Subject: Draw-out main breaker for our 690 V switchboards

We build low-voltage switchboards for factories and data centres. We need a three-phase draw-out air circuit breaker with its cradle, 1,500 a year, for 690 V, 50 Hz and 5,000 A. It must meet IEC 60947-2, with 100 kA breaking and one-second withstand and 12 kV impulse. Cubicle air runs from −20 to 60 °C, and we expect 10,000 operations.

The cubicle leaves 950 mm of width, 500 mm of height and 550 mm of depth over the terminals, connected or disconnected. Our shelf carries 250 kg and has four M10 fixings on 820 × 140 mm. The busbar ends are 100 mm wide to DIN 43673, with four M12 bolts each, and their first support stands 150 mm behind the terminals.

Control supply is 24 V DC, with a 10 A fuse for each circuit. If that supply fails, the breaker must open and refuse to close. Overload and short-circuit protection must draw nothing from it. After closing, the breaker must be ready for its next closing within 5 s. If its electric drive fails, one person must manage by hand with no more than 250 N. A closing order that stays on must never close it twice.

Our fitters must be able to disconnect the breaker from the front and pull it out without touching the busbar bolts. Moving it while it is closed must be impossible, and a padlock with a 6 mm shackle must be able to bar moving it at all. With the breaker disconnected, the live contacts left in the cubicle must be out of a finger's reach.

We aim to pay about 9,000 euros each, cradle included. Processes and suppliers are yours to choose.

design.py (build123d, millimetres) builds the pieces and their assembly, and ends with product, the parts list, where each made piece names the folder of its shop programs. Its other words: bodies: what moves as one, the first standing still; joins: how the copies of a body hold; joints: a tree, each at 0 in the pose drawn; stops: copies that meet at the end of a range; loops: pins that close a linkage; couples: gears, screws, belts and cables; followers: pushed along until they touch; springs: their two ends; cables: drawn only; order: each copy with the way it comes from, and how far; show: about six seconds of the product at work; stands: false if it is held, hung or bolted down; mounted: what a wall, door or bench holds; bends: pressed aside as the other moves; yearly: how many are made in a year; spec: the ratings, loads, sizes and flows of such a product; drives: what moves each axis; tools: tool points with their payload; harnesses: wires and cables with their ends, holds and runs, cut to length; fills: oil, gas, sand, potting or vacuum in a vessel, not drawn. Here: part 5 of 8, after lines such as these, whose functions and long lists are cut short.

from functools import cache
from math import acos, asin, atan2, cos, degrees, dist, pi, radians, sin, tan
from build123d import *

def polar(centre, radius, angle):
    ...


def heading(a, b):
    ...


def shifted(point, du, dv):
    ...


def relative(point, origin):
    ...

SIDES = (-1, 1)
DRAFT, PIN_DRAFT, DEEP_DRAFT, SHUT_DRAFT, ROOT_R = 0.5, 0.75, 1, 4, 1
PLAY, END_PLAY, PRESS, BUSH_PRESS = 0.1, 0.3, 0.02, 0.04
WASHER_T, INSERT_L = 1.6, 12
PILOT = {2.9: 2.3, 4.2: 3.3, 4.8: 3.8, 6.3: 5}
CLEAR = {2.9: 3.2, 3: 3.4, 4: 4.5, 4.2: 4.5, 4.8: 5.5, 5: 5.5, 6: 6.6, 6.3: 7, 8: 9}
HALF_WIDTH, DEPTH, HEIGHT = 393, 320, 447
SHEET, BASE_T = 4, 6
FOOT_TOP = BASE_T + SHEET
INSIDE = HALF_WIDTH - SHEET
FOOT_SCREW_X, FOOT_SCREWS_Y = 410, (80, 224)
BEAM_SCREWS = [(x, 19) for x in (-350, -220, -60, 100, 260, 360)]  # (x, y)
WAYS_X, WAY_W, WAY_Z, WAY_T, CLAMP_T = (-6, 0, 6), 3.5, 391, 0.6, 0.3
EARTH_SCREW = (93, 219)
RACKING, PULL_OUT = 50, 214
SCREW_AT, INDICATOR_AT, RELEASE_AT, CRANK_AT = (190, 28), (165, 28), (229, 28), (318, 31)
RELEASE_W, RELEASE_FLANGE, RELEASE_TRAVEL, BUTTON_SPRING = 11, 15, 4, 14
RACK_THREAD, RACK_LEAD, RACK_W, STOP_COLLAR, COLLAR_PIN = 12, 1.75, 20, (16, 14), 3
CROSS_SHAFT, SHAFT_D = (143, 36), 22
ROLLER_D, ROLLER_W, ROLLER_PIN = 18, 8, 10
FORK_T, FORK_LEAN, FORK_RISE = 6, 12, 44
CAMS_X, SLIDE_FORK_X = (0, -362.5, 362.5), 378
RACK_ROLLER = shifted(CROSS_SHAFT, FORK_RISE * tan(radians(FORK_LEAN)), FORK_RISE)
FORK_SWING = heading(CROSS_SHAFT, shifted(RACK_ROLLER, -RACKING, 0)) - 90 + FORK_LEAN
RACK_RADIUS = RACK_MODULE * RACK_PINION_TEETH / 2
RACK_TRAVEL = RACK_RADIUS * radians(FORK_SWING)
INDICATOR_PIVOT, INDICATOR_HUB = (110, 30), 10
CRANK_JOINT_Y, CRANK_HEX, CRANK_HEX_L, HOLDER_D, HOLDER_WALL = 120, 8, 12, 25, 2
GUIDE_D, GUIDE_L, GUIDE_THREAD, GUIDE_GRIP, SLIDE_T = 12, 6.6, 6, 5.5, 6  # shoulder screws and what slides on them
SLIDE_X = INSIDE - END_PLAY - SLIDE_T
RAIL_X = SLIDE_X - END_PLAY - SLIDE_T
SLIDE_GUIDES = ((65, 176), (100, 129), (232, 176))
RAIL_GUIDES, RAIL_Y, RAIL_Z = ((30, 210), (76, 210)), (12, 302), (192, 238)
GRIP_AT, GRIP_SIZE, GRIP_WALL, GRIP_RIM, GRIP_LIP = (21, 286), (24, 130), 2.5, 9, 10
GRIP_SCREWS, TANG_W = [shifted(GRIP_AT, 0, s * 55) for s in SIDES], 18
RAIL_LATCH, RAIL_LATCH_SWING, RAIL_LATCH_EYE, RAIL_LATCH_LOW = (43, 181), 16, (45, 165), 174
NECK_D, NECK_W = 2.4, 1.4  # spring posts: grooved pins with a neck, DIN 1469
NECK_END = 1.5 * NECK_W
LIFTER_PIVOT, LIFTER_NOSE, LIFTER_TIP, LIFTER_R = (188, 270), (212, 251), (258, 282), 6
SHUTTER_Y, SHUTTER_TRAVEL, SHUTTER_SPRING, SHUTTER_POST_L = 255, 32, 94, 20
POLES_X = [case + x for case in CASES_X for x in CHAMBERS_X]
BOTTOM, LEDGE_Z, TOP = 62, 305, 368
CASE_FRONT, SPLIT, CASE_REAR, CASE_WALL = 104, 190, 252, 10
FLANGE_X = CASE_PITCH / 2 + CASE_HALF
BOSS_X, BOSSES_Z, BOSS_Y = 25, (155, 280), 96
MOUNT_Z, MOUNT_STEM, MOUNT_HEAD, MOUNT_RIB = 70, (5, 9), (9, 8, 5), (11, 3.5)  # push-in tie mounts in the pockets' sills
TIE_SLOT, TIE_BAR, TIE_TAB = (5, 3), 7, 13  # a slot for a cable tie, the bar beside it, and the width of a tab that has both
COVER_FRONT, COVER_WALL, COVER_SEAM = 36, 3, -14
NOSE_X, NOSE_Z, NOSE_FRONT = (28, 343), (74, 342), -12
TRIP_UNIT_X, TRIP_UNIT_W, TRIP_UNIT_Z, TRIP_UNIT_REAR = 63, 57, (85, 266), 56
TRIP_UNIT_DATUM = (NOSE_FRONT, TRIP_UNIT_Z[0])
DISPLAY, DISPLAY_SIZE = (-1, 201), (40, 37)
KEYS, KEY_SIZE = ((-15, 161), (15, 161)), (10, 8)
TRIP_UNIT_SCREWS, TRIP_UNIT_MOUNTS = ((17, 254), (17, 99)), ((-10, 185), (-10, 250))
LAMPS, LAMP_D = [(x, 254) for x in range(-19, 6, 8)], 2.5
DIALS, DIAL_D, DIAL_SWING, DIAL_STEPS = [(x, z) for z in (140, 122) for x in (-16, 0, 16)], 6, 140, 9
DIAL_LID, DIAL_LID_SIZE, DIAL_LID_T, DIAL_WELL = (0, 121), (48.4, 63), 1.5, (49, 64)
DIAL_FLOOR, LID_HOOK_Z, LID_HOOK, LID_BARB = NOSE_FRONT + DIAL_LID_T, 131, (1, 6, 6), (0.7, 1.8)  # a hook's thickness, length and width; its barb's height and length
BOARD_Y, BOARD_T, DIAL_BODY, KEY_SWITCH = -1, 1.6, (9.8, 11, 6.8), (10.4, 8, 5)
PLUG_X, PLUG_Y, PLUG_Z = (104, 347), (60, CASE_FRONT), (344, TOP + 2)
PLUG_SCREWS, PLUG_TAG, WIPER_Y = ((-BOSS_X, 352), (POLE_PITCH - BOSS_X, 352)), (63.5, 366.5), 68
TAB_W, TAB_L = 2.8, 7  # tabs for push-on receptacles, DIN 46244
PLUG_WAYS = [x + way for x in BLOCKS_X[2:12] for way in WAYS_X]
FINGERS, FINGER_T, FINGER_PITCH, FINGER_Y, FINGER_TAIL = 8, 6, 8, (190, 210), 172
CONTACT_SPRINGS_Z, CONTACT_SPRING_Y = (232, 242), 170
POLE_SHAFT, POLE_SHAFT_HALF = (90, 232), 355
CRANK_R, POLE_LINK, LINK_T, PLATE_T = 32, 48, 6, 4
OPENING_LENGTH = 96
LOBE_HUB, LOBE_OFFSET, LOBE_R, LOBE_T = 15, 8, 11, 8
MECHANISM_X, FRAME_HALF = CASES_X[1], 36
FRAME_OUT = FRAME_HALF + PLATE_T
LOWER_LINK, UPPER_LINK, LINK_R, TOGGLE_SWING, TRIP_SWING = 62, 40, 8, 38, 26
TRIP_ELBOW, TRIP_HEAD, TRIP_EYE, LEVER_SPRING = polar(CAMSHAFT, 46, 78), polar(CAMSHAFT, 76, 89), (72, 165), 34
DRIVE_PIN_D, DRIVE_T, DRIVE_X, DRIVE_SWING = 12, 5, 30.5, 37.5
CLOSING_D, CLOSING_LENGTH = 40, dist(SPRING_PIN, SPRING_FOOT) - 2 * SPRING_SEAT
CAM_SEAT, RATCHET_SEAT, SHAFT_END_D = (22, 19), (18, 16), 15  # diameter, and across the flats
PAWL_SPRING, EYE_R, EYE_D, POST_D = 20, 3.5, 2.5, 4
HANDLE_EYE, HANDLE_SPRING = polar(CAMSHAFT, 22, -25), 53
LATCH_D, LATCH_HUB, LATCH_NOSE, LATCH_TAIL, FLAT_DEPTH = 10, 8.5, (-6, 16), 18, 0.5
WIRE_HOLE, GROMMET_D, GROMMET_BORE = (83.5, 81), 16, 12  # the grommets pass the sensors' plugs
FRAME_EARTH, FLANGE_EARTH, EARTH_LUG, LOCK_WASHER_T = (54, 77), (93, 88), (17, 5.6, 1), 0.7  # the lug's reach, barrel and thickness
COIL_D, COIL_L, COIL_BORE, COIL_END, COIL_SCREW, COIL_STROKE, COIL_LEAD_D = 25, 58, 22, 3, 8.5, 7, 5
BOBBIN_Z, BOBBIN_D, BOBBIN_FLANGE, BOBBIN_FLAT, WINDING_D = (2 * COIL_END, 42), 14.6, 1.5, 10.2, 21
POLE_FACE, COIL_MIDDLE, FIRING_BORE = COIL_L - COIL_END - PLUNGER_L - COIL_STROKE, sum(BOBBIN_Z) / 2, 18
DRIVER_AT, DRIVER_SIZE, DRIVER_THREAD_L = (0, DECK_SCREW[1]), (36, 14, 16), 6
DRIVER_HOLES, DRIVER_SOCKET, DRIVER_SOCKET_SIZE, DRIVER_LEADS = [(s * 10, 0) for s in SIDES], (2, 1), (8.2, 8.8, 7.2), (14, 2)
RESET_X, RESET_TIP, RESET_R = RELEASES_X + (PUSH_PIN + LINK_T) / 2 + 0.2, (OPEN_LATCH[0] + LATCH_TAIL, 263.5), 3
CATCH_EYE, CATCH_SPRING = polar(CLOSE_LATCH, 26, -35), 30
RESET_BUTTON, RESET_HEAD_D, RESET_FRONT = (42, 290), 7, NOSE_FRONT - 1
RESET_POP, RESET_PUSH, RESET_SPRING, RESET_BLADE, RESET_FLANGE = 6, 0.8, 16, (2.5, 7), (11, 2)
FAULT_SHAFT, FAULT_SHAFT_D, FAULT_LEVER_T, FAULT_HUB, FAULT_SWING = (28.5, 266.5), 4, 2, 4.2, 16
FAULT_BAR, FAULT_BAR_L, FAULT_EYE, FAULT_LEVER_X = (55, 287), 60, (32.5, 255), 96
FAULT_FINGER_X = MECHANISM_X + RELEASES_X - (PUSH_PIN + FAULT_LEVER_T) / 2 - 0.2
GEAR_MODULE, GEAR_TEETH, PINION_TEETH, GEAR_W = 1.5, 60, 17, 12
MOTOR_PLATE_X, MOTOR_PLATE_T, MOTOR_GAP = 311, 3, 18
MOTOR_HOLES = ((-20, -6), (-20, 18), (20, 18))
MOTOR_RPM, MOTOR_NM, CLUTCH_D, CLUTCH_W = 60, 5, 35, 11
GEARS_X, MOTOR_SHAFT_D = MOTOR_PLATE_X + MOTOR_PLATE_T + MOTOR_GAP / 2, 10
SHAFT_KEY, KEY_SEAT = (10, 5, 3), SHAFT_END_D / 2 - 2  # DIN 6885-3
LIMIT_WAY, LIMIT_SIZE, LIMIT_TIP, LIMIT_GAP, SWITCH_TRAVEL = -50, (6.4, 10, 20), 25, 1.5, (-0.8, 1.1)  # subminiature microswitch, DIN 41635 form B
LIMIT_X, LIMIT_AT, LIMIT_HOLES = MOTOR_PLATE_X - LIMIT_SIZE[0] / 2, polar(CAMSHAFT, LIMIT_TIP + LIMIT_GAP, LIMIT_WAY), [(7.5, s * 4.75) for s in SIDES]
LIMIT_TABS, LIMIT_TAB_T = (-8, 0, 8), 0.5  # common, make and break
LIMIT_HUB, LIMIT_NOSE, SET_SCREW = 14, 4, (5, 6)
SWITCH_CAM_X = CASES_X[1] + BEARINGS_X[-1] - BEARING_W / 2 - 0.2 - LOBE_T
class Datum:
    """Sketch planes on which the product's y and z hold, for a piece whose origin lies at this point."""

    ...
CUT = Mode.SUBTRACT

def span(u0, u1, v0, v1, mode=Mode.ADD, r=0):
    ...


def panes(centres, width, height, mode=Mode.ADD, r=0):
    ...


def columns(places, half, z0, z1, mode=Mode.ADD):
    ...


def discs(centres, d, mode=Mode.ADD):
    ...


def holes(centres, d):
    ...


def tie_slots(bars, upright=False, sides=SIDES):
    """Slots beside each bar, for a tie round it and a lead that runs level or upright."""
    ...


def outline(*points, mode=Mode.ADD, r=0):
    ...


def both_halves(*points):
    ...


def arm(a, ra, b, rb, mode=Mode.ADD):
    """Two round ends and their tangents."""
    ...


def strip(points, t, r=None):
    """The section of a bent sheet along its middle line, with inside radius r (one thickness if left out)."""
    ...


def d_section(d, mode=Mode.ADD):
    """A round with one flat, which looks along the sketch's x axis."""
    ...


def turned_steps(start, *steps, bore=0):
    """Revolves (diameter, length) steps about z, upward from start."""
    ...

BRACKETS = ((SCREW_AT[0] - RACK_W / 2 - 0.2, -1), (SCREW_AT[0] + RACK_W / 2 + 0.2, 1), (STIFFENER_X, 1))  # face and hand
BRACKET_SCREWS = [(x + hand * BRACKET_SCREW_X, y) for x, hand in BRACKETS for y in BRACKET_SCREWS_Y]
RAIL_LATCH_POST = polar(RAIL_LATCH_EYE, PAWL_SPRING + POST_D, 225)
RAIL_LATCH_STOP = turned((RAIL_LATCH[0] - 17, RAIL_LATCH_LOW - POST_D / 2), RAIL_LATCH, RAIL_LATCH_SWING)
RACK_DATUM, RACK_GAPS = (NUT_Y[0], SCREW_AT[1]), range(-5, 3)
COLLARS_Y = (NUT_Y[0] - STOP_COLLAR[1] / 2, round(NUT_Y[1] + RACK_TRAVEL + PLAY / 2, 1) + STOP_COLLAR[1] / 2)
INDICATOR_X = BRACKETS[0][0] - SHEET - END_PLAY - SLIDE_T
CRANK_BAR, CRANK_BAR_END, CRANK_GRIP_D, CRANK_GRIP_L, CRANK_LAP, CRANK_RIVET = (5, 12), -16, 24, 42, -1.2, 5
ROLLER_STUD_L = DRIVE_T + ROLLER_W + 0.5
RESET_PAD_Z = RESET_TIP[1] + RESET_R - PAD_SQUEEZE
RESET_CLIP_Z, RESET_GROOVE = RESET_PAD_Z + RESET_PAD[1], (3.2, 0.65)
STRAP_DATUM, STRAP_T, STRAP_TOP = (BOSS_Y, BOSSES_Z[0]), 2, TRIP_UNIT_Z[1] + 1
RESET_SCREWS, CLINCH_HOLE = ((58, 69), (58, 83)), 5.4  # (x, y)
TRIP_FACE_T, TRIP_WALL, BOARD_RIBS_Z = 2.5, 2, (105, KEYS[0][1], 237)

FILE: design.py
@cache
def make_trip_unit_face():
    at, (low, high), half = Datum(TRIP_UNIT_DATUM), TRIP_UNIT_Z, TRIP_UNIT_W / 2
    inner, well, rim = NOSE_FRONT + TRIP_FACE_T, DIAL_WELL, 1.5
    (hook_t, hook_l, hook_w), slot_w = LID_HOOK, 2.2
    with BuildPart() as face:
        with BuildSketch(at.front(inner)):
            span(-half, half, low, high, r=2)
            panes([DISPLAY], *DISPLAY_SIZE, CUT, r=1)
            panes(KEYS, KEY_SIZE[0] + 0.6, KEY_SIZE[1] + 0.6, CUT, r=1)
            holes(LAMPS, LAMP_D)
        extrude(amount=TRIP_FACE_T)
        with BuildSketch(at.front(DIAL_FLOOR)):  # the dials lie in a well under their lid
            panes([DIAL_LID], *[size + 2 * rim for size in well], r=2)
        extrude(amount=-TRIP_WALL)
        with BuildSketch(at.front(DIAL_FLOOR + TRIP_WALL)):  # ledges for the lid's hooks
            panes([(s * (well[0] + rim) / 2, LID_HOOK_Z) for s in SIDES], rim, 2 * hook_w)
        extrude(amount=TRIP_WALL + PLAY - hook_l, taper=DRAFT)
        with BuildSketch(at.front(inner)):
            discs(TRIP_UNIT_SCREWS, 9.4)
        extrude(amount=inner - BOARD_Y, taper=1)
        with BuildSketch(at.front(DIAL_FLOOR)):
            panes([DIAL_LID], *well, r=1.3)
        extrude(amount=DIAL_LID_T, mode=CUT)
        with BuildSketch(at.front(DIAL_FLOOR)):
            discs(DIALS, DIAL_D + 0.8)
            panes([(s * (well[0] - slot_w) / 2, LID_HOOK_Z) for s in SIDES], slot_w, hook_w + hook_t)
        extrude(amount=-TRIP_WALL, mode=CUT)
        for d, floor in ((CLEAR[2.9] + 0.4, BOARD_Y + 1), (6.4, BOARD_Y - 3)):
            with BuildSketch(at.front(NOSE_FRONT)):
                discs(TRIP_UNIT_SCREWS, d)
            extrude(amount=NOSE_FRONT - floor, taper=1, mode=CUT)
        with BuildSketch(at.front(DIAL_FLOOR + 0.6)):
            with Locations(*DIALS), PolarLocations(DIAL_D / 2 + 2.3, DIAL_STEPS, 90 - DIAL_SWING, 2 * DIAL_SWING, endpoint=True):
                Rectangle(1.4, 0.6)
        extrude(amount=0.6, mode=CUT)
    return face.part


@cache
def make_dial_lid():
    """Snaps flush over the settings; a fingernail in the notch at its foot prises it off."""
    at, (width, height), (hook_t, hook_l, hook_w), (barb_h, barb_l) = Datum(TRIP_UNIT_DATUM), DIAL_LID_SIZE, LID_HOOK, LID_BARB
    hook = ((0, 0), (0, hook_l), (barb_h, hook_l + 0.3), (barb_h, hook_l + 0.6), (0, hook_l + barb_l), (0.15 - hook_t, hook_l + barb_l), (-hook_t, 0))
    with BuildPart() as lid:
        with BuildSketch(at.front(DIAL_FLOOR)):
            panes([DIAL_LID], width, height, r=1)
            panes([shifted(DIAL_LID, 0, -height / 2)], 6, 3, CUT, r=1)
        extrude(amount=DIAL_LID_T)
        with BuildSketch(at.level(LID_HOOK_Z)):
            for s in SIDES:
                outline(*[(s * (width / 2 + x), DIAL_FLOOR + y) for x, y in hook])
        extrude(amount=hook_w / 2, both=True)
    return lid.part


@cache
def make_light_guide():
    """Four rods on a bar lead the lamps' light from the board to the face."""
    at, root = Datum(TRIP_UNIT_DATUM), NOSE_FRONT + TRIP_FACE_T
    with BuildPart() as guide:
        with BuildSketch(at.front(root)):
            arm(LAMPS[0], LAMP_D, LAMPS[-1], LAMP_D)
        extrude(amount=-1.5)
        for end in (NOSE_FRONT, BOARD_Y - 1.6):
            with BuildSketch(at.front(root)):
                discs(LAMPS, LAMP_D - 0.2)
            extrude(amount=root - end, taper=1)
    return guide.part


BOARD_MIDDLE, BOARD_SIZE, BOARD_CORNER = sum(TRIP_UNIT_Z) / 2, (TRIP_UNIT_W - 6, TRIP_UNIT_Z[1] - TRIP_UNIT_Z[0] - 7), 2


@cache
def make_trip_board():
    """Measures the six sensors and fires the trip actuator"""
    with BuildPart() as board:
        with BuildSketch():
            RectangleRounded(*BOARD_SIZE, BOARD_CORNER)
            holes([shifted(p, 0, -BOARD_MIDDLE) for p in TRIP_UNIT_SCREWS], CLEAR[2.9])
            holes([shifted(p, s * 4.4, 0.5 - BOARD_MIDDLE) for p in DIALS for s in SIDES], 2)  # for the dials' lugs
        extrude(amount=BOARD_T)
    return board.part


@cache
def make_keypad():
    at, mat = Datum((BOARD_Y, KEYS[0][1])), 1.5
    with BuildPart() as pad:
        with BuildSketch(at.front(BOARD_Y)):
            panes([(0, KEYS[0][1])], 46, 14, r=2)
        extrude(amount=mat)
        with BuildSketch(at.front(BOARD_Y - mat)):
            panes(KEYS, KEY_SIZE[0] + 3, KEY_SIZE[1] + 3, r=1)
        extrude(amount=BOARD_Y - mat - NOSE_FRONT - TRIP_FACE_T, taper=1)
        with BuildSketch(at.front(NOSE_FRONT + TRIP_FACE_T)):
            panes(KEYS, *KEY_SIZE, r=1)
        extrude(amount=TRIP_FACE_T + 1, taper=1)
        with BuildSketch(at.front(BOARD_Y)):  # over the board's switches
            panes(KEYS, *KEY_SWITCH[:2], r=0.5)
        extrude(amount=KEY_SWITCH[2] + 3 * PLAY, taper=1, mode=CUT)
    return pad.part


PLUG_DATUM, PLUG_WALL, TRACK_T = (CASE_FRONT, TOP), 3, 0.8


@cache
def make_plug_strip():
    """A track for the cradle's contact; its end is a tab 2.8 x 0.8 for the lead's receptacle"""
    at, t, (tag_y, root), lead_in = Datum(PLUG_DATUM), TRACK_T, PLUG_TAG, 0.5
    tip = root - TAB_L
    with BuildPart() as track:
        with BuildSketch(at.side(0)):
            strip([(tag_y, tip), (tag_y, PLUG_Z[1] - t / 2), (PLUG_Y[1] - 1, PLUG_Z[1] - t / 2)], t)
        extrude(amount=WAY_W / 2, both=True)
        with BuildSketch(at.front(tag_y)):
            span(-WAY_W, WAY_W, tip, root)
            outline(*both_halves((TAB_W / 2 - lead_in, tip), (TAB_W / 2, tip + lead_in), (TAB_W / 2, root)), mode=CUT)
        extrude(amount=t, both=True, mode=CUT)
    return track.part


@cache
def make_control_plug():
    """The breaker's half of the control circuits' sliding disconnect"""
    at, (front, rear), (low, top), wall = Datum(PLUG_DATUM), PLUG_Y, PLUG_Z, PLUG_WALL
    (x0, x1), ((left, screw_z), (right, _)) = (x - MECHANISM_X for x in PLUG_X), PLUG_SCREWS
    track = make_plug_strip()
    with BuildPart() as plug:
        with BuildSketch(at.level(top)):
            columns([left - 10, (left + right) / 2, right + 10], 1.3, front + 8, rear + 1)
        extrude(amount=low - top + 2, taper=PIN_DRAFT)
        with BuildSketch(at.side(x0)):
            outline((front + 8, top - 2), (front + 8, low), (rear - wall, low))
        extrude(amount=x1 - x0, mode=CUT)
        with BuildSketch(at.level(top)):
            span(x0, x1, front, rear + 1)
        extrude(amount=-wall - 0.5, taper=1)
        with BuildSketch(at.level(top)):
            span(left - 15, right + 15, rear - wall - (top - screw_z) * tan(radians(DRAFT)), rear + 1)
        extrude(amount=low - top, taper=DRAFT)
        split(bisect_by=at.front(rear))
        with BuildSketch(at.front(rear)):
            discs(PLUG_SCREWS, CLEAR[4.8])
        extrude(amount=wall + 1, mode=CUT)
        with Locations(*[(x - MECHANISM_X, 0) for x in PLUG_WAYS]):
            add(track, mode=CUT)
    return plug.part


# ---------------------------------------------------------------- fault indicator

RESET_SEAT, RESET_SHEET = NOSE_FRONT + COVER_WALL + RESET_POP + RESET_FLANGE[1], 1.5
RESET_DATUM, RESET_GUIDES_Y = (RESET_SEAT, RESET_BUTTON[1]), (RESET_SEAT + RESET_SPRING, 66)
RESET_TAIL_Z = (FAULT_BAR[1] + POST_D / 2, RESET_BUTTON[1] + 2.5)
FAULT_SWITCH_X, FAULT_SWITCH = 10, shifted(RESET_DATUM, LIMIT_GAP, 0)  # x counts from the button
FAULT_SWITCH_SCREWS = [shifted(FAULT_SWITCH, *p) for p in LIMIT_HOLES]
CHEEK_BAR = (45, 301)  # its leads are tied to the bracket, above the fault bar
FAULT_CLIP_X, FAULT_SHAFT_END = FRAME_HALF - RESET_GROOVE[1] - PLAY, FAULT_LEVER_X - FAULT_LEVER_T / 2 - MECHANISM_X
FAULT_FLATS = ((FAULT_SHAFT_END, FAULT_SHAFT_END + FAULT_LEVER_T), (FAULT_FINGER_X - FAULT_LEVER_T / 2 - MECHANISM_X, FRAME_OUT))


@cache
def make_fault_shaft():
    """Turns in both frame plates, with two clips between them; a flat at each end takes a lever"""
    outer = FAULT_CLIP_X + RESET_GROOVE[1]
    with BuildPart() as shaft:
        turned_steps(FAULT_SHAFT_END, (FAULT_SHAFT_D, -outer - FAULT_SHAFT_END), RESET_GROOVE, (FAULT_SHAFT_D, 2 * FAULT_CLIP_X), RESET_GROOVE, (FAULT_SHAFT_D, FRAME_OUT - outer))
        for start, end in FAULT_FLATS:
            with BuildSketch(Plane.XY.offset(start)):
                span(FAULT_SHAFT_D / 2 - FLAT_DEPTH, FAULT_SHAFT_D, -FAULT_SHAFT_D, FAULT_SHAFT_D)
            extrude(amount=end - start, mode=CUT)
    return shaft.part


@cache
def make_fault_finger():
    """The pad on the trip actuator's pin strikes it in the last 3 mm of the stroke"""
    r = 2
    tip = relative((RESET_TIP[0] + r, RESET_PAD_Z - COIL_STROKE + 3 - r), FAULT_SHAFT)
    knee = (7, tip[1])
    with BuildPart() as finger:
        with BuildSketch(Datum().side(0)):
            arm((0, 0), FAULT_HUB, knee, r)
            arm(knee, r, tip, r)
            d_section(FAULT_SHAFT_D - PRESS, CUT)
        extrude(amount=FAULT_LEVER_T / 2, both=True)
    return finger.part


@cache
def make_fault_lever():
    """Carries the bar that latches the reset button; a spring pulls its eye"""
    bar, eye = (relative(point, FAULT_SHAFT) for point in (FAULT_BAR, FAULT_EYE))
    with BuildPart() as lever:
        with BuildSketch(Datum().side(0)):
            arm((0, 0), FAULT_HUB, bar, FAULT_HUB)
            arm((0, 0), FAULT_HUB, eye, EYE_R)
            d_section(FAULT_SHAFT_D - PRESS, CUT)
            holes([bar], POST_D - PRESS)
            holes([eye], EYE_D)
        extrude(amount=FAULT_LEVER_T / 2, both=True)
    return lever.part


@cache
def make_reset_button():
    """Stands out after a fault until it is pushed back. Its tooth bears on the bar in line with the fault shaft, and its ear works the fault contact."""
    at, (blade_t, blade_h), (flange_d, flange_t) = Datum(RESET_DATUM), RESET_BLADE, RESET_FLANGE
    centre, (notch, tail_top), way = (0, RESET_BUTTON[1]), RESET_TAIL_Z, heading(FAULT_SHAFT, FAULT_BAR)
    low, high = (centre[1] + s * blade_h / 2 for s in SIDES)
    touch = polar(FAULT_BAR, POST_D / 2, way)
    root, tip = ((touch[0] + (touch[1] - z) * tan(radians(way)), z) for z in (notch, low))
    shoulder, end = RESET_GUIDES_Y[1] - RESET_PUSH, RESET_GUIDES_Y[1] + RESET_SHEET + RESET_POP + 1
    neck, land, reach = RESET_FRONT + blade_t, 0.8, FAULT_SWITCH_X + 3
    lean = reach * tan(radians(PIN_DRAFT))
    with BuildPart() as button:
        with BuildSketch(at.front(RESET_SEAT)):  # flange and ear
            arm(centre, flange_d / 2, shifted(centre, FAULT_SWITCH_X, 0), 2.5)
        extrude(amount=flange_t)
        with BuildSketch(at.level(centre[1])):
            outline(*both_halves((blade_t / 2, RESET_SEAT), (reach, RESET_SEAT - lean), (reach, RESET_SEAT - flange_t + lean), (blade_t / 2, RESET_SEAT - flange_t)))
        extrude(amount=flange_d, both=True, mode=Mode.INTERSECT)
        with BuildSketch(at.front(neck)):
            discs([centre], RESET_HEAD_D)
        extrude(amount=blade_t)
        fillet(button.edges().sort_by(Axis.Y)[0], 0.8)
        with BuildSketch(at.side(0)):  # blade and tooth
            outline((neck, low + 0.5), (RESET_SEAT, low + 0.5), (RESET_SEAT, low), (FAULT_BAR[0] - 8, low), (FAULT_BAR[0] - 5, notch), root, tip, shifted(tip, land, 0), (tip[0] + land, notch),
                    (end, notch), (end, tail_top), (shoulder, tail_top), (shoulder, high), (RESET_SEAT, high), (RESET_SEAT, high - 0.5), (neck, high - 0.5))
        extrude(amount=blade_t / 2, both=True)
    return button.part


@cache
def make_reset_bracket():
    """Lies on the trip unit strap. Two tabs guide the reset button, and a third carries the fault contact"""
    at, t, z, (front, rear) = Datum(RESET_DATUM), RESET_SHEET, RESET_BUTTON[1], RESET_GUIDES_Y
    mid, half, cheek, cheek_end, slot_w = STRAP_TOP + t / 2, 6, FAULT_SWITCH_X + LIMIT_SIZE[0] / 2, 36, RESET_BLADE[0] + END_PLAY
    screws = [shifted(p, -RESET_BUTTON[0], 0) for p in RESET_SCREWS]
    foot, ear = shifted(screws[-1], 6, 6), shifted(CHEEK_BAR, TIE_TAB / 2, TIE_BAR / 2)
    with BuildPart() as bracket:
        with BuildSketch(at.level(STRAP_TOP)):
            span(-half, cheek - t, front + 2 * t, rear - t)
            span(half + t, foot[0], cheek_end + 2 * t, foot[1], r=2)
            holes(screws, CLEAR[4])
        extrude(amount=t)
        with BuildSketch(at.side(0)):
            strip([(front + t / 2, z + 7), (front + t / 2, mid), (rear + t / 2, mid), (rear + t / 2, z + 7)], t)
        extrude(amount=half, both=True)
        with BuildSketch(at.front(cheek_end)):
            strip([(0, mid), (cheek + t / 2, mid), (cheek + t / 2, z - 8)], t)
        extrude(amount=cheek_end - front - 3 * t)
        with BuildSketch(at.side(cheek)):
            outline((FAULT_SWITCH[0] + 2, z - 10), (cheek_end, z - 10), (ear[0], z + 3), ear, (ear[0] - TIE_TAB, ear[1]), (front, z + 10), (FAULT_SWITCH[0] + 2, z + 10))
            tie_slots([CHEEK_BAR], sides=[-1])
            holes(FAULT_SWITCH_SCREWS, CLEAR[2.9])
        extrude(amount=t)
        for y, (low, high) in zip(RESET_GUIDES_Y, ([z + s * RESET_BLADE[1] / 2 for s in SIDES], RESET_TAIL_Z)):
            with BuildSketch(at.front(y + t)):
                columns([0], slot_w / 2, low - END_PLAY / 2, high + END_PLAY / 2)
            extrude(amount=t, mode=CUT)
    return bracket.part


# ---------------------------------------------------------------- springs

# name: wire, outside diameter, active coils, free length, fitted length, ends
SPRINGS = {
    "Closing spring": (6, CLOSING_D, 11, 145.5, CLOSING_LENGTH, "closed"),  # gives 40 J, of which the contact and opening springs take 20
    "Contact spring": (0.9, 6, 11, 24, FINGER_Y[0] - CONTACT_SPRING_Y, "closed"),
    "Button spring": (0.6, 6, 8, 18, BUTTON_SPRING, "closed"),
    "Reset spring": (0.7, 9.5, 8, 29, RESET_SPRING, "closed"),
    "Opening spring": (3, 22, 16, 82, OPENING_LENGTH, "hooks"),
    "Return spring": (0.45, 6, 10, 24, POLE_FACE + COIL_STROKE - BOBBIN_Z[0], "closed"),
    "Firing spring": (0.9, 6, 26, 46, POLE_FACE + FIRING_BORE - BOBBIN_Z[0], "closed"),
    "Handle spring": (1, 7.5, 36, 38, HANDLE_SPRING, "hooks"),
    "Lever spring": (0.8, 6, 25, 28, LEVER_SPRING, "hooks"),
    "Shutter spring": (1, 9, 42, 54, SHUTTER_SPRING, "hooks"),
    "Pawl spring": (0.6, 5, 16, 17, PAWL_SPRING, "hooks"),
    "Catch spring": (0.55, 6, 27, 25, CATCH_SPRING, "hooks"),
}


def coil_spring(name):
    wire, outer, _, _, fitted, _ = SPRINGS[name]
    with BuildPart() as spring:
        turned_steps(0, (outer, fitted), bore=outer - 2 * wire)
    return spring.part


@cache
def make_closing_spring():
    return coil_spring("Closing spring")


@cache
def make_contact_spring():
    return coil_spring("Contact spring")


@cache
def make_button_spring():
    return coil_spring("Button spring")


@cache
def make_reset_spring():
    return coil_spring("Reset spring")


@cache
def make_opening_spring():
    return coil_spring("Opening spring")


@cache
def make_return_spring():
    return coil_spring("Return spring")


@cache
def make_firing_spring():
    return coil_spring("Firing spring")


@cache
def make_handle_spring():
    return coil_spring("Handle spring")


@cache
def make_lever_spring():
    return coil_spring("Lever spring")


@cache
def make_shutter_spring():
    return coil_spring("Shutter spring")


@cache
def make_pawl_spring():
    return coil_spring("Pawl spring")


@cache
def make_catch_spring():
    return coil_spring("Catch spring")


# ---------------------------------------------------------------- bought parts

PAN_HEADS = {2.9: (5.5, 2.4), 3: (5.6, 2.4), 4: (8, 3.1), 4.2: (8, 3.5), 4.8: (9.1, 4), 5: (9.5, 3.7), 6: (12, 4.6), 6.3: (12, 5.2)}
CAP_HEADS = {6: (10, 6, 5), 8: (13, 8, 6)}
BUTTON_HEADS = {4: (7.6, 2.2, 2.5), 6: (10.5, 3.3, 4)}
NUTS = {6: (10, 5.2), 8: (13, 6.8)}
CLIPS = {3.2: (7, 0.6), 6: (12, 0.7), 8: (16, 1), 12: (23, 1.3), 15: (29, 1.5)}


@cache
def make_pan_screw(d, length):
    head_d, head_h = PAN_HEADS[d]
    with BuildPart() as screw:
        turned_steps(-length, (d, length), (head_d, head_h))
        fillet(screw.edges().sort_by(Axis.Z)[-1], head_h / 2)
        with BuildSketch(Plane.XY.offset(head_h)):
            Rectangle(d, d / 5)
            Rectangle(d / 5, d)
        extrude(amount=-head_h / 2, mode=CUT)
    return screw.part


def socket_screw(d, length, head, domed=False):
    head_d, head_h, key = head
    with BuildPart() as screw:
        turned_steps(-length, (d, length), (head_d, head_h))
        rim = screw.edges().sort_by(Axis.Z)[-1]
        fillet(rim, 0.8 * head_h) if domed else chamfer(rim, 0.1 * head_h)
        with BuildSketch(Plane.XY.offset(head_h)):
            RegularPolygon(key / 2, 6, major_radius=False)
        extrude(amount=-0.55 * head_h, mode=CUT)
    return screw.part


@cache
def make_cap_screw(d, length):
    return socket_screw(d, length, CAP_HEADS[d])


@cache
def make_link_screw():
    (head_d, head_h, key), washer = CAP_HEADS[6], 1
    return socket_screw(6, 20 - washer, (head_d, head_h + washer, key))


@cache
def make_case_bolt():
    with BuildPart() as bolt:
        with Locations((0, 0, WASHER_T)):
            add(make_cap_screw(6, 100))
        turned_steps(0, (11, WASHER_T))
    return bolt.part


@cache
def make_button_screw(d, length):
    return socket_screw(d, length, BUTTON_HEADS[d], domed=True)


@cache
def make_bonding_screw(d, length):
    """With its captive toothed washer."""
    head_d, head_h, key = BUTTON_HEADS[d]
    return socket_screw(d, length - LOCK_WASHER_T, (head_d, head_h + LOCK_WASHER_T, key), domed=True)


@cache
def make_set_screw():
    d, length = SET_SCREW
    with BuildPart() as screw:
        turned_steps(-length, SET_SCREW)
        chamfer(screw.edges().sort_by(Axis.Z)[0], 0.6)
        with BuildSketch():
            RegularPolygon(d / 4, 6, major_radius=False)
        extrude(amount=-2.3, mode=CUT)
    return screw.part


@cache
def make_clinch_nut():
    with BuildPart() as nut:
        turned_steps(-0.9, (CLINCH_HOLE, 0.9), (7.9, 2), bore=4)
    return nut.part


@cache
def make_guide_screw(length):
    with BuildPart() as screw:
        turned_steps(-length, (GUIDE_THREAD, length), (GUIDE_D, GUIDE_L), (20, 3))
        with BuildSketch(Plane.XY.offset(GUIDE_L + 3)):
            RegularPolygon(2.5, 6, major_radius=False)
        extrude(amount=-4, mode=CUT)
    return screw.part


@cache
def make_nut(d, washer_d):
    """With its captive conical washer, pressed flat."""
    flats, height = NUTS[d]
    with BuildPart() as nut:
        turned_steps(0, (washer_d, WASHER_T), bore=d)
        with BuildSketch(Plane.XY.offset(WASHER_T)):
            RegularPolygon(flats / 2, 6, major_radius=False)
            Circle(d / 2, mode=CUT)
        extrude(amount=height)
    return nut.part


@cache
def make_bolt(d, length):
    with BuildPart() as bolt:
        turned_steps(-length, (d, length))
        with BuildSketch():
            RegularPolygon(NUTS[d][0] / 2, 6, major_radius=False)
        extrude(amount=round(0.66 * d, 1))
    return bolt.part


@cache
def make_runner_bolt():
    with BuildPart() as bolt:
        turned_steps(-12, (6, 12), (14.2, 2))
        chamfer(bolt.edges().sort_by(Axis.Z)[-1], 0.9)
        with BuildSketch():
            RegularPolygon(NUTS[6][0] / 2, 6, major_radius=False)
        extrude(amount=6.6)
    return bolt.part


@cache
def make_earth_lug():
    reach, barrel, t = EARTH_LUG
    with BuildPart() as lug:
        with BuildSketch():
            arm((0, 0), 6, (reach - 5, 0), 1.5)
            holes([(0, 0)], 6.4)
        extrude(amount=t)
        with BuildSketch(Datum().side(reach)):
            discs([(0, barrel / 2 + PLAY)], barrel)
        extrude(amount=-7)
    return lug.part


@cache
def make_grommet():
    barb, flange = (GROMMET_D + 1.2, 2), (GROMMET_D + 4, 2)
    with BuildPart() as grommet:
        turned_steps(-barb[1], barb, (GROMMET_D, PLATE_T), flange, bore=GROMMET_BORE)
    return grommet.part


@cache
def make_sleeve(bore, outer, length):
    with BuildPart() as sleeve:
        turned_steps(0, (outer, length), bore=bore)
    return sleeve.part


@cache
def make_dowel(d, length):
    with BuildPart() as pin:
        turned_steps(0, (d, length))
    return pin.part


@cache
def make_spring_post(length, d=POST_D):
    """Its origin lies in the neck, and the shank points down."""
    neck_d, neck_w = (size * d / POST_D for size in (NECK_D, NECK_W))
    with BuildPart() as post:
        turned_steps(1.5 * neck_w - length, (d, length - 2 * neck_w), (neck_d, neck_w), (d, neck_w))
    return post.part


@cache
def make_clip(groove):
    outer, t = CLIPS[groove]
    with BuildPart() as clip:
        with BuildSketch():
            Circle(outer / 2)
            Circle(groove / 2, mode=CUT)
            span(0, outer, -0.43 * groove, 0.43 * groove, CUT)
        extrude(amount=t)
    return clip.part


NEEDLE_BEARING_BORE = 8  # shaft diameter, inside the needles
NEEDLE_BEARING_OD = 12  # outside diameter, once pressed in
NEEDLE_BEARING_L = 10  # width
NEEDLE_BEARING_NEEDLE = 1.5  # needle diameter
NEEDLE_BEARING_N = 15  # needles
NEEDLE_BEARING_WALL = 0.5  # cup wall


def make_needle_bearing_cup():
    with BuildPart() as cup:
        Cylinder(NEEDLE_BEARING_OD / 2, NEEDLE_BEARING_L)
        fillet(cup.edges().filter_by(GeomType.CIRCLE), 0.8 * NEEDLE_BEARING_WALL)  # drawn and rolled over
        Cylinder(NEEDLE_BEARING_OD / 2 - NEEDLE_BEARING_WALL, NEEDLE_BEARING_L - 2 * NEEDLE_BEARING_WALL, mode=Mode.SUBTRACT)
        Cylinder(NEEDLE_BEARING_BORE / 2 + 0.2 * NEEDLE_BEARING_NEEDLE, NEEDLE_BEARING_L, mode=Mode.SUBTRACT)  # the lips keep the cage in
    return Pos(0, 0, NEEDLE_BEARING_L / 2) * cup.part


def make_needle_bearing_needles():
    middle, room = (NEEDLE_BEARING_BORE + NEEDLE_BEARING_NEEDLE) / 2, NEEDLE_BEARING_L - 2 * NEEDLE_BEARING_WALL
    with BuildPart() as needles:
        Cylinder(middle + 0.25 * NEEDLE_BEARING_NEEDLE, room - 0.2)  # the cage
        Cylinder(middle - 0.2 * NEEDLE_BEARING_NEEDLE, room, mode=Mode.SUBTRACT)
        with PolarLocations(middle, NEEDLE_BEARING_N):
            Cylinder(NEEDLE_BEARING_NEEDLE / 2 - 0.01, room - 0.4 * NEEDLE_BEARING_NEEDLE - 0.6)
    return Pos(0, 0, NEEDLE_BEARING_L / 2) * needles.part


@cache
def make_crank_rivet():
    with BuildPart() as rivet:
        grip, head = CRANK_BAR[0] + CRANK_HEX, (8.8, 3)
        turned_steps(-grip - head[1], head, (CRANK_RIVET, grip), head)
        fillet([rivet.edges().sort_by(Axis.Z)[k] for k in (0, -1)], 2.9)
    return rivet.part


@cache
def make_shaft_bush():
    with BuildPart() as bush:
        turned_steps(-SHEET, (20, SHEET), (26, 2), bore=16 + PLAY)
    return bush.part


@cache
def make_motor_standoff():
    with BuildPart() as standoff:
        with BuildSketch():
            RegularPolygon(3.5, 6, major_radius=False)
            Circle(2, mode=CUT)
        extrude(amount=MOTOR_GAP)
    return standoff.part


MOTOR_W, MOTOR_D, MOTOR_BOX_TOP, MOTOR_TOP = 38, 37, 45, 125


@cache
def make_gear_motor():
    """Worm gearbox with the motor upright on it; the origin is where the shaft leaves its face"""
    at = Datum()
    with BuildPart() as motor:
        with BuildSketch(at.side(0)):
            span(-27, 27, -27, MOTOR_BOX_TOP, r=10)
        extrude(amount=-MOTOR_W)
        with BuildSketch(at.level(MOTOR_BOX_TOP)):
            discs([(-MOTOR_W / 2, 0)], MOTOR_D)
        extrude(amount=MOTOR_TOP - MOTOR_BOX_TOP)
        with BuildSketch(at.side(0)):
            Circle(5.05)
            discs(MOTOR_HOLES, 4)
        extrude(amount=-10, mode=CUT)
    return motor.part


@cache
def make_gear_motor_shaft():
    with BuildPart() as shaft:
        turned_steps(-10, (MOTOR_SHAFT_D, 10 + GEARS_X - GEAR_W / 2 - MOTOR_PLATE_X))
        with BuildSketch():
            d_section(MOTOR_SHAFT_D)
        extrude(amount=19)
    return shaft.part


@cache
def make_one_way_clutch():
    with BuildPart() as clutch:
        with BuildSketch():
            Circle(CLUTCH_D / 2)
            Circle(SHAFT_END_D / 2, mode=CUT)
            columns([0], SHAFT_KEY[1] / 2 + PRESS, 0, KEY_SEAT + SHAFT_KEY[2] + 0.2, CUT)
        extrude(amount=CLUTCH_W / 2, both=True)
    return clutch.part


@cache
def make_shaft_key():
    with BuildPart() as key:
        with BuildSketch():
            SlotOverall(*SHAFT_KEY[:2])
        extrude(amount=SHAFT_KEY[2])
    return key.part


@cache
def make_limit_switch():
    at, (width, depth, length) = Datum(), LIMIT_SIZE
    with BuildPart() as switch:
        with BuildSketch(at.side(0)):
            span(0, depth, -length / 2, length / 2, r=1)
            holes(LIMIT_HOLES, PILOT[2.9])
        extrude(amount=width / 2, both=True)
        with BuildSketch(at.back(depth)):
            panes([(0, z) for z in LIMIT_TABS], TAB_W, LIMIT_TAB_T)
        extrude(amount=TAB_L)
        with BuildSketch(at.back(0)):
            Circle(1.3)
        extrude(amount=5, mode=CUT)
    return switch.part


@cache
def make_coil_driver():
    """Feeds the undervoltage release, and cuts it off below half the control voltage"""
    with BuildPart() as driver:
        with BuildSketch():
            RectangleRounded(*DRIVER_SIZE[:2], 1)
        extrude(amount=DRIVER_SIZE[2])
        with BuildSketch():
            discs(DRIVER_HOLES, 3)
        extrude(amount=DRIVER_THREAD_L, mode=CUT)
        with BuildSketch(Plane.XY.offset(DRIVER_SIZE[2])):  # a JST VH header for the coil's plug
            panes([DRIVER_SOCKET], *DRIVER_SOCKET_SIZE[:2])
        extrude(amount=-DRIVER_SOCKET_SIZE[2], mode=CUT)
    return driver.part


@cache
def make_tie_mount():
    """A saddle on a fir-tree stem, whose ribs are larger than the hole that they grip"""
    (stem_d, stem_l), (length, width, height), bridge, ribs, grip = MOUNT_STEM, MOUNT_HEAD, 1.5, 4, 0.2
    half_pitch = stem_l / ribs / 2
    with BuildPart() as mount:
        with BuildSketch():
            RectangleRounded(length, width, 1)
        extrude(amount=height)
        turned_steps(-stem_l, *[(stem_d + grip, half_pitch), (stem_d - 1.5, half_pitch)] * ribs)
        with BuildSketch(Datum().front(0)):
            span(-TIE_SLOT[0] / 2, TIE_SLOT[0] / 2, bridge, height - bridge)
        extrude(amount=width, both=True, mode=CUT)
    return mount.part


SWITCH_Z, SWITCH_FRONT, SWITCH_LEADS = (262, 300), 62, (5, 86)  # its leads leave its top, offset from the plug's tabs
SWITCH_PLUNGER = (SWITCH_CAM_X + LOBE_T / 2, POLE_SHAFT[0])


@cache
def make_auxiliary_switch():
    at, (low, high) = Datum((BOSS_Y, BOSSES_Z[1])), SWITCH_Z
    screws = [(s * BOSS_X, BOSSES_Z[1]) for s in SIDES]
    with BuildPart() as block:
        with BuildSketch(at.front(BOSS_Y)):
            span(-34, 44, low, high, r=2)
            holes(screws, CLEAR[4.8])
        extrude(amount=BOSS_Y - SWITCH_FRONT)
        with BuildSketch(at.front(BOSS_Y - 3)):
            discs(screws, 11)
        extrude(amount=BOSS_Y - SWITCH_FRONT, mode=CUT)
        with BuildSketch(at.level(low)):
            discs([shifted(SWITCH_PLUNGER, -POLES_X[-1], 0)], 6.1)
        extrude(amount=15, mode=CUT)
    return block.part


@cache
def make_display():
    at, (width, height) = Datum(), DISPLAY_SIZE
    with BuildPart() as glass:
        with BuildSketch(at.back(0)):
            Rectangle(width + 5, height + 5)
        extrude(amount=2)
        with BuildSketch(at.front(0)):
            RectangleRounded(width - 0.4, height - 0.4, 1)
        extrude(amount=TRIP_FACE_T - 0.7)
    return glass.part


@cache
def make_setting_dial():
    with BuildPart() as body:
        with BuildSketch():
            RectangleRounded(*DIAL_BODY[:2], 1)
            Circle(DIAL_D / 2 + 0.05, mode=CUT)
        extrude(amount=DIAL_BODY[2])
    return body.part


@cache
def make_setting_dial_shaft():
    top = BOARD_Y - DIAL_FLOOR - TRIP_WALL / 2
    with BuildPart() as shaft:
        turned_steps(1, (DIAL_D, top - 1))
        with BuildSketch(Plane.XY.offset(top)):
            span(-0.5, 0.5, -2, DIAL_D)
        extrude(amount=-1.5, mode=CUT)
    return shaft.part


# ---------------------------------------------------------------- where each copy goes, in the order of assembly

RIGHT, LEFT, REAR, FRONT, ABOVE, BELOW = (1, 0, 0), (-1, 0, 0), (0, 1, 0), (0, -1, 0), (0, 0, 1), (0, 0, -1)
HANDS = {-1: "left", 1: "right"}
places, bodies, laid_after = {}, {"cradle": []}, {}
joins, joints, stops, loops, followers, springs, bends, cables, drives = ([] for _ in range(9))


def seat(x, point=(0, 0), turn=0):
    return Pos(x, *point) * Rot(turn, 0, 0)


def axle(x, point, hand=1, turn=0):
    """The piece's z points to the right, or to the left."""
    return seat(x, point, turn) * Location(Plane((0, 0, 0), (0, 1, 0), (hand, 0, 0)))


def facing(y, point, way=FRONT, x=0):
    """The piece's z points to the front, or to the rear."""
    return Location(Plane((x + point[0], y, point[1]), (1, 0, 0), way))

class Bench:
    """A sub-assembly: it notes each copy's place, its body and its way in."""

    def __init__(self, name, body):
        self.name, self.body, self.steps = name, body, []

    def step(self, names, way, travel, more):
        self.steps.append({"put": names, **({"from": way, "travel": travel} if way else {}), **more})

    def fit(self, piece, spots, way=None, travel=150, body=None, **more):
        known = places.setdefault(piece, [])
        names = [f"{piece}-{len(known) + k + 1}" for k in range(len(spots))]
        known += spots
        bodies.setdefault(body or self.body, []).extend(names)
        self.step(names, way, travel, more)
        return names

    def one(self, piece, spot, *how, **more):
        return self.fit(piece, [spot], *how, **more)[0]

    def screw(self, piece, spots, travel=60, **more):
        return self.fit(piece, spots, [round(v, 4) for v in Plane(spots[0]).z_dir], travel, **more)

    def washered(self, piece, washer, spots, *how, **more):
        self.fit(washer, spots, *how, **more)
        self.fit(piece, [spot * Pos(0, 0, WASHER_T) for spot in spots], *how, **more)

    def unit(self, fixed, moving, body, way, travel=150):
        """The fixed and the moving part of a bought unit, each a (piece, place)."""
        names = [self.one(*fixed), self.one(*moving, body=body)]
        del self.steps[-2:]
        self.step(names, way, travel, {})
        return names

    def spring(self, piece, x, start, end, way, travel=100, inset=0, body=None):
        """A coil spring from start toward end, each a (body, point); it begins inset from start."""
        angle = heading(start[1], end[1])
        first, last = (polar(start[1], inset + reach, angle) for reach in (0, SPRINGS[piece][4]))
        name = self.one(piece, seat(x, first, angle - 90), way, travel, body=body or end[0])
        springs.append({"copy": name, "from": [start[0], (x, *first)], "to": [end[0], (x, *last)]})
        return name

    def take(self, group, way=None, travel=150, **more):
        self.steps.append({"group": group.name, "steps": group.steps})
        self.step(["@" + group.name], way, travel, more)


def listed(names):
    return [names] if isinstance(names, str) else names


def join(kind, firsts, seconds):
    joins.extend([a, b, kind] for a in listed(firsts) for b in listed(seconds))


def hinge(body, on, x, point, limits=None, **more):
    joints.append({"name": body, "type": "hinge", "on": on, "moves": body, "at": (x, *point), "axis": RIGHT, **({"range": limits} if limits else {}), **more})


def slide(body, on, at, axis, limits=None, **more):
    joints.append({"name": body, "type": "slide", "on": on, "moves": body, "at": at, "axis": axis, **({"range": limits} if limits else {}), **more})


def follow(joint, copy, pushers, toward):
    followers.append({"joint": joint, "between": [copy, *listed(pushers)], "toward": toward})


def pinned(first, second, x, point, **more):
    loops.append({"between": [first, second], "at": (x, *point), "axis": RIGHT, **more})


def stop(joint, at, first, second):
    stops.append({"joint": joint, "at": at, "between": [first, second]})


def fit_roller(bench, plate, face, point, hand):
    """A roller on a stud that is pressed into the plate's face."""
    roller = bench.one("Roller", axle(face + hand * (END_PLAY + ROLLER_W / 2), point), (hand, 0, 0))
    join("press", bench.screw("Roller stud", [axle(face + hand * (ROLLER_STUD_L - DRIVE_T), point, hand)]), plate)
    return roller


def fit_earth_screw(bench, spot, under, thickness):
    for piece, rise in ((under, 0), ("Earth screw", thickness)):
        copy = bench.one(piece, spot * Pos(0, 0, rise), path=[tuple(10 * Plane(spot).z_dir), (0, -150, 0)])
    return copy


EARTH_LUGS = (axle(MECHANISM_X + FRAME_OUT, FRAME_EARTH, 1, 135), axle(FLANGE_X, FLANGE_EARTH, -1, 180))
FORK_WAY = (0, *polar((0, 0), 1, 90 - FORK_LEAN))
CLOSED = {"trip lever": 0, "toggle": -TOGGLE_SWING}
UNLATCHED = {f"{hand} rail latch": RAIL_LATCH_SWING for hand in HANDS.values()}


def lay_racking_gear(cradle):
    beam = Bench("front beam", "cradle")
    front_beam = beam.one("Front beam", Pos())
    join("weld", beam.one("Crank holder", facing(SHEET, CRANK_AT, REAR), REAR), front_beam)
    screw = beam.one("Racking screw", facing(0, SCREW_AT), FRONT, body="racking screw")

    def stop_collar(y):
        collar = beam.one("Stop collar", facing(y, SCREW_AT), REAR, body="racking screw")
        join("press", beam.screw("Collar pin", [axle(SCREW_AT[0] - STOP_COLLAR[0] / 2, (y, SCREW_AT[1]))], 30, body="racking screw"), [collar, screw])
        return collar

    front_collar, rack, rear_collar = stop_collar(COLLARS_Y[0]), beam.one("Rack", seat(SCREW_AT[0], RACK_DATUM), REAR, body="rack"), stop_collar(COLLARS_Y[1])
    cradle.take(beam, ABOVE)
    cradle.screw("Screw M6x10", [Pos(*p, FOOT_TOP) for p in BEAM_SCREWS])

    bracket = Bench("indicator bracket", "cradle")
    bracket.one("Shaft bracket left", Pos(BRACKETS[0][0], 0, 0))
    indicator = bracket.one("Position indicator", seat(INDICATOR_X, INDICATOR_PIVOT), LEFT, body="position indicator")
    bracket.screw("Wall guide screw", [axle(BRACKETS[0][0] - SHEET, INDICATOR_PIVOT, -1)])
    cradle.take(bracket, path=[(0, 7, 0), (0, 0, 4.6), (0, 350, 0)])
    cradle.fit("Shaft bracket right", [Pos(x, 0, 0) for x, _ in BRACKETS[1:]], REAR, 350)
    cradle.screw("Screw M6x10", [Pos(*p, FOOT_TOP) for p in BRACKET_SCREWS])

    weldment = Bench("cross shaft", "cross shaft")
    shaft = weldment.one("Cross shaft", axle(0, CROSS_SHAFT))
    lobe = weldment.one("Lobe cam", seat(INDICATOR_X + SLIDE_T - LOBE_T, CROSS_SHAFT, -90 - FORK_SWING), RIGHT, 300)
    pinion = weldment.one("Racking pinion", seat(SCREW_AT[0], CROSS_SHAFT, -90), RIGHT, 300)
    forks = [weldment.one("Racking cam", seat(x, CROSS_SHAFT, -FORK_LEAN), RIGHT if x > 0 else LEFT, 420) for x in CAMS_X]
    forks += [weldment.one("Slide fork", seat(s * SLIDE_FORK_X, CROSS_SHAFT, -FORK_LEAN), (s, 0, 0)) for s in SIDES]
    join("weld", [lobe, pinion, *forks], shaft)
    cradle.take(weldment, ABOVE)

    joints.append({"name": "racking screw", "type": "hinge", "on": "cradle", "moves": "racking screw", "at": (SCREW_AT[0], SHEET / 2, SCREW_AT[1]), "axis": FRONT})
    slide("rack", "cradle", (SCREW_AT[0], *RACK_DATUM), REAR, [0, RACK_TRAVEL], after={"release button": RELEASE_TRAVEL})
    hinge("cross shaft", "cradle", 0, CROSS_SHAFT)
    hinge("position indicator", "cradle", INDICATOR_X + SLIDE_T / 2, INDICATOR_PIVOT, [-6.5, 0])
    follow("position indicator", indicator, lobe, 1)
    stop("rack", 0, rack, front_collar)
    stop("rack", RACK_TRAVEL, rack, rear_collar)
    return [{"follows": "racking screw", "drive": "rack", "ratio": 360 / RACK_LEAD, "between": [screw, rack]},
            {"follows": "cross shaft", "drive": "rack", "ratio": degrees(1 / RACK_RADIUS), "between": [pinion, rack]}]


def lay_walls(cradle):
    for s, hand in HANDS.items():
        inward, carriage, lifter, catch = (-s, 0, 0), f"{hand} slide", f"{hand} lifter", f"{hand} rail latch"
        slide_x, rail_x, spring_x = s * (SLIDE_X + SLIDE_T / 2), s * (RAIL_X + SLIDE_T / 2), s * (RAIL_X + SLIDE_T - 14 + NECK_END)
        wall = Bench(f"{hand} wall", "cradle")
        side_plate = wall.one(f"Side wall {hand}", Pos(s * INSIDE, 0, 0))
        join("press", wall.screw("Shaft bush", [axle(s * INSIDE, CROSS_SHAFT, -s)]), side_plate)
        cradle.take(wall, (s, 0, 0))
        cradle.screw("Screw M6x10", [Pos(s * FOOT_SCREW_X, y, FOOT_TOP) for y in FOOT_SCREWS_Y])

        group = Bench(carriage, carriage)
        plate = group.one("Slide plate", seat(slide_x, RACK_ROLLER))
        fit_roller(group, plate, s * SLIDE_X, RACK_ROLLER, -s)
        join("press", group.screw("Spring post 4x20", [axle(spring_x, RAIL_LATCH_POST, -s)]), plate)
        join("press", group.screw("Grooved pin 4x12", [axle(s * (SLIDE_X + SLIDE_T), RAIL_LATCH_STOP, -s)]), plate)
        cradle.take(group, FORK_WAY, 400)
        cradle.screw("Wall guide screw", [axle(s * INSIDE, p, -s) for p in SLIDE_GUIDES])
        lever = cradle.one("Shutter lifter", seat(slide_x, LIFTER_PIVOT), inward, body=lifter)
        cradle.screw("Wall guide screw", [axle(s * INSIDE, LIFTER_PIVOT, -s)])
        rail = cradle.one("Rail", seat(rail_x, RAIL_GUIDES[0]), inward, body="breaker")
        cradle.one("Rail grip", seat(s * RAIL_X, GRIP_AT) * Rot(0, 90 - 90 * s, 0), inward, body="breaker")
        cradle.screw("Grip screw", [axle(s * (RAIL_X - GRIP_WALL), p, -s) for p in GRIP_SCREWS], body="breaker")
        cradle.screw("Guide screw", [axle(s * SLIDE_X, p, -s) for p in RAIL_GUIDES], body=carriage)
        group = Bench(catch, catch)
        latch = group.one("Rail latch", seat(rail_x, RAIL_LATCH))
        join("press", group.screw("Spring post 4x14", [axle(spring_x, RAIL_LATCH_EYE, -s)]), latch)
        cradle.take(group, inward)
        cradle.screw("Guide screw", [axle(s * SLIDE_X, RAIL_LATCH, -s)], body=carriage)
        cradle.spring("Pawl spring", spring_x, (catch, RAIL_LATCH_EYE), (carriage, RAIL_LATCH_POST), inward, inset=POST_D / 2)

        slide(carriage, "cradle", (slide_x, *SLIDE_GUIDES[0]), FRONT)
        pinned("cross shaft", carriage, s * SLIDE_FORK_X, RACK_ROLLER, type="slot", along=FORK_WAY)
        hinge(lifter, "cradle", slide_x, LIFTER_PIVOT, [-27, 0])
        follow(lifter, lever, plate, -1)
        hinge(catch, carriage, rail_x, RAIL_LATCH, [0, RAIL_LATCH_SWING])
        stop(catch, 0, latch, rail)
        stop(catch, RAIL_LATCH_SWING, latch, f"Grooved pin 4x12-{len(places['Grooved pin 4x12'])}")
    slide("breaker", "right slide", (rail_x, *RAIL_GUIDES[0]), FRONT, [0, PULL_OUT], name="draw out", after={"rack": RACK_TRAVEL, **UNLATCHED})
    fit_earth_screw(cradle, axle(-HALF_WIDTH, EARTH_SCREW, -1), "Small washer M6", WASHER_T)
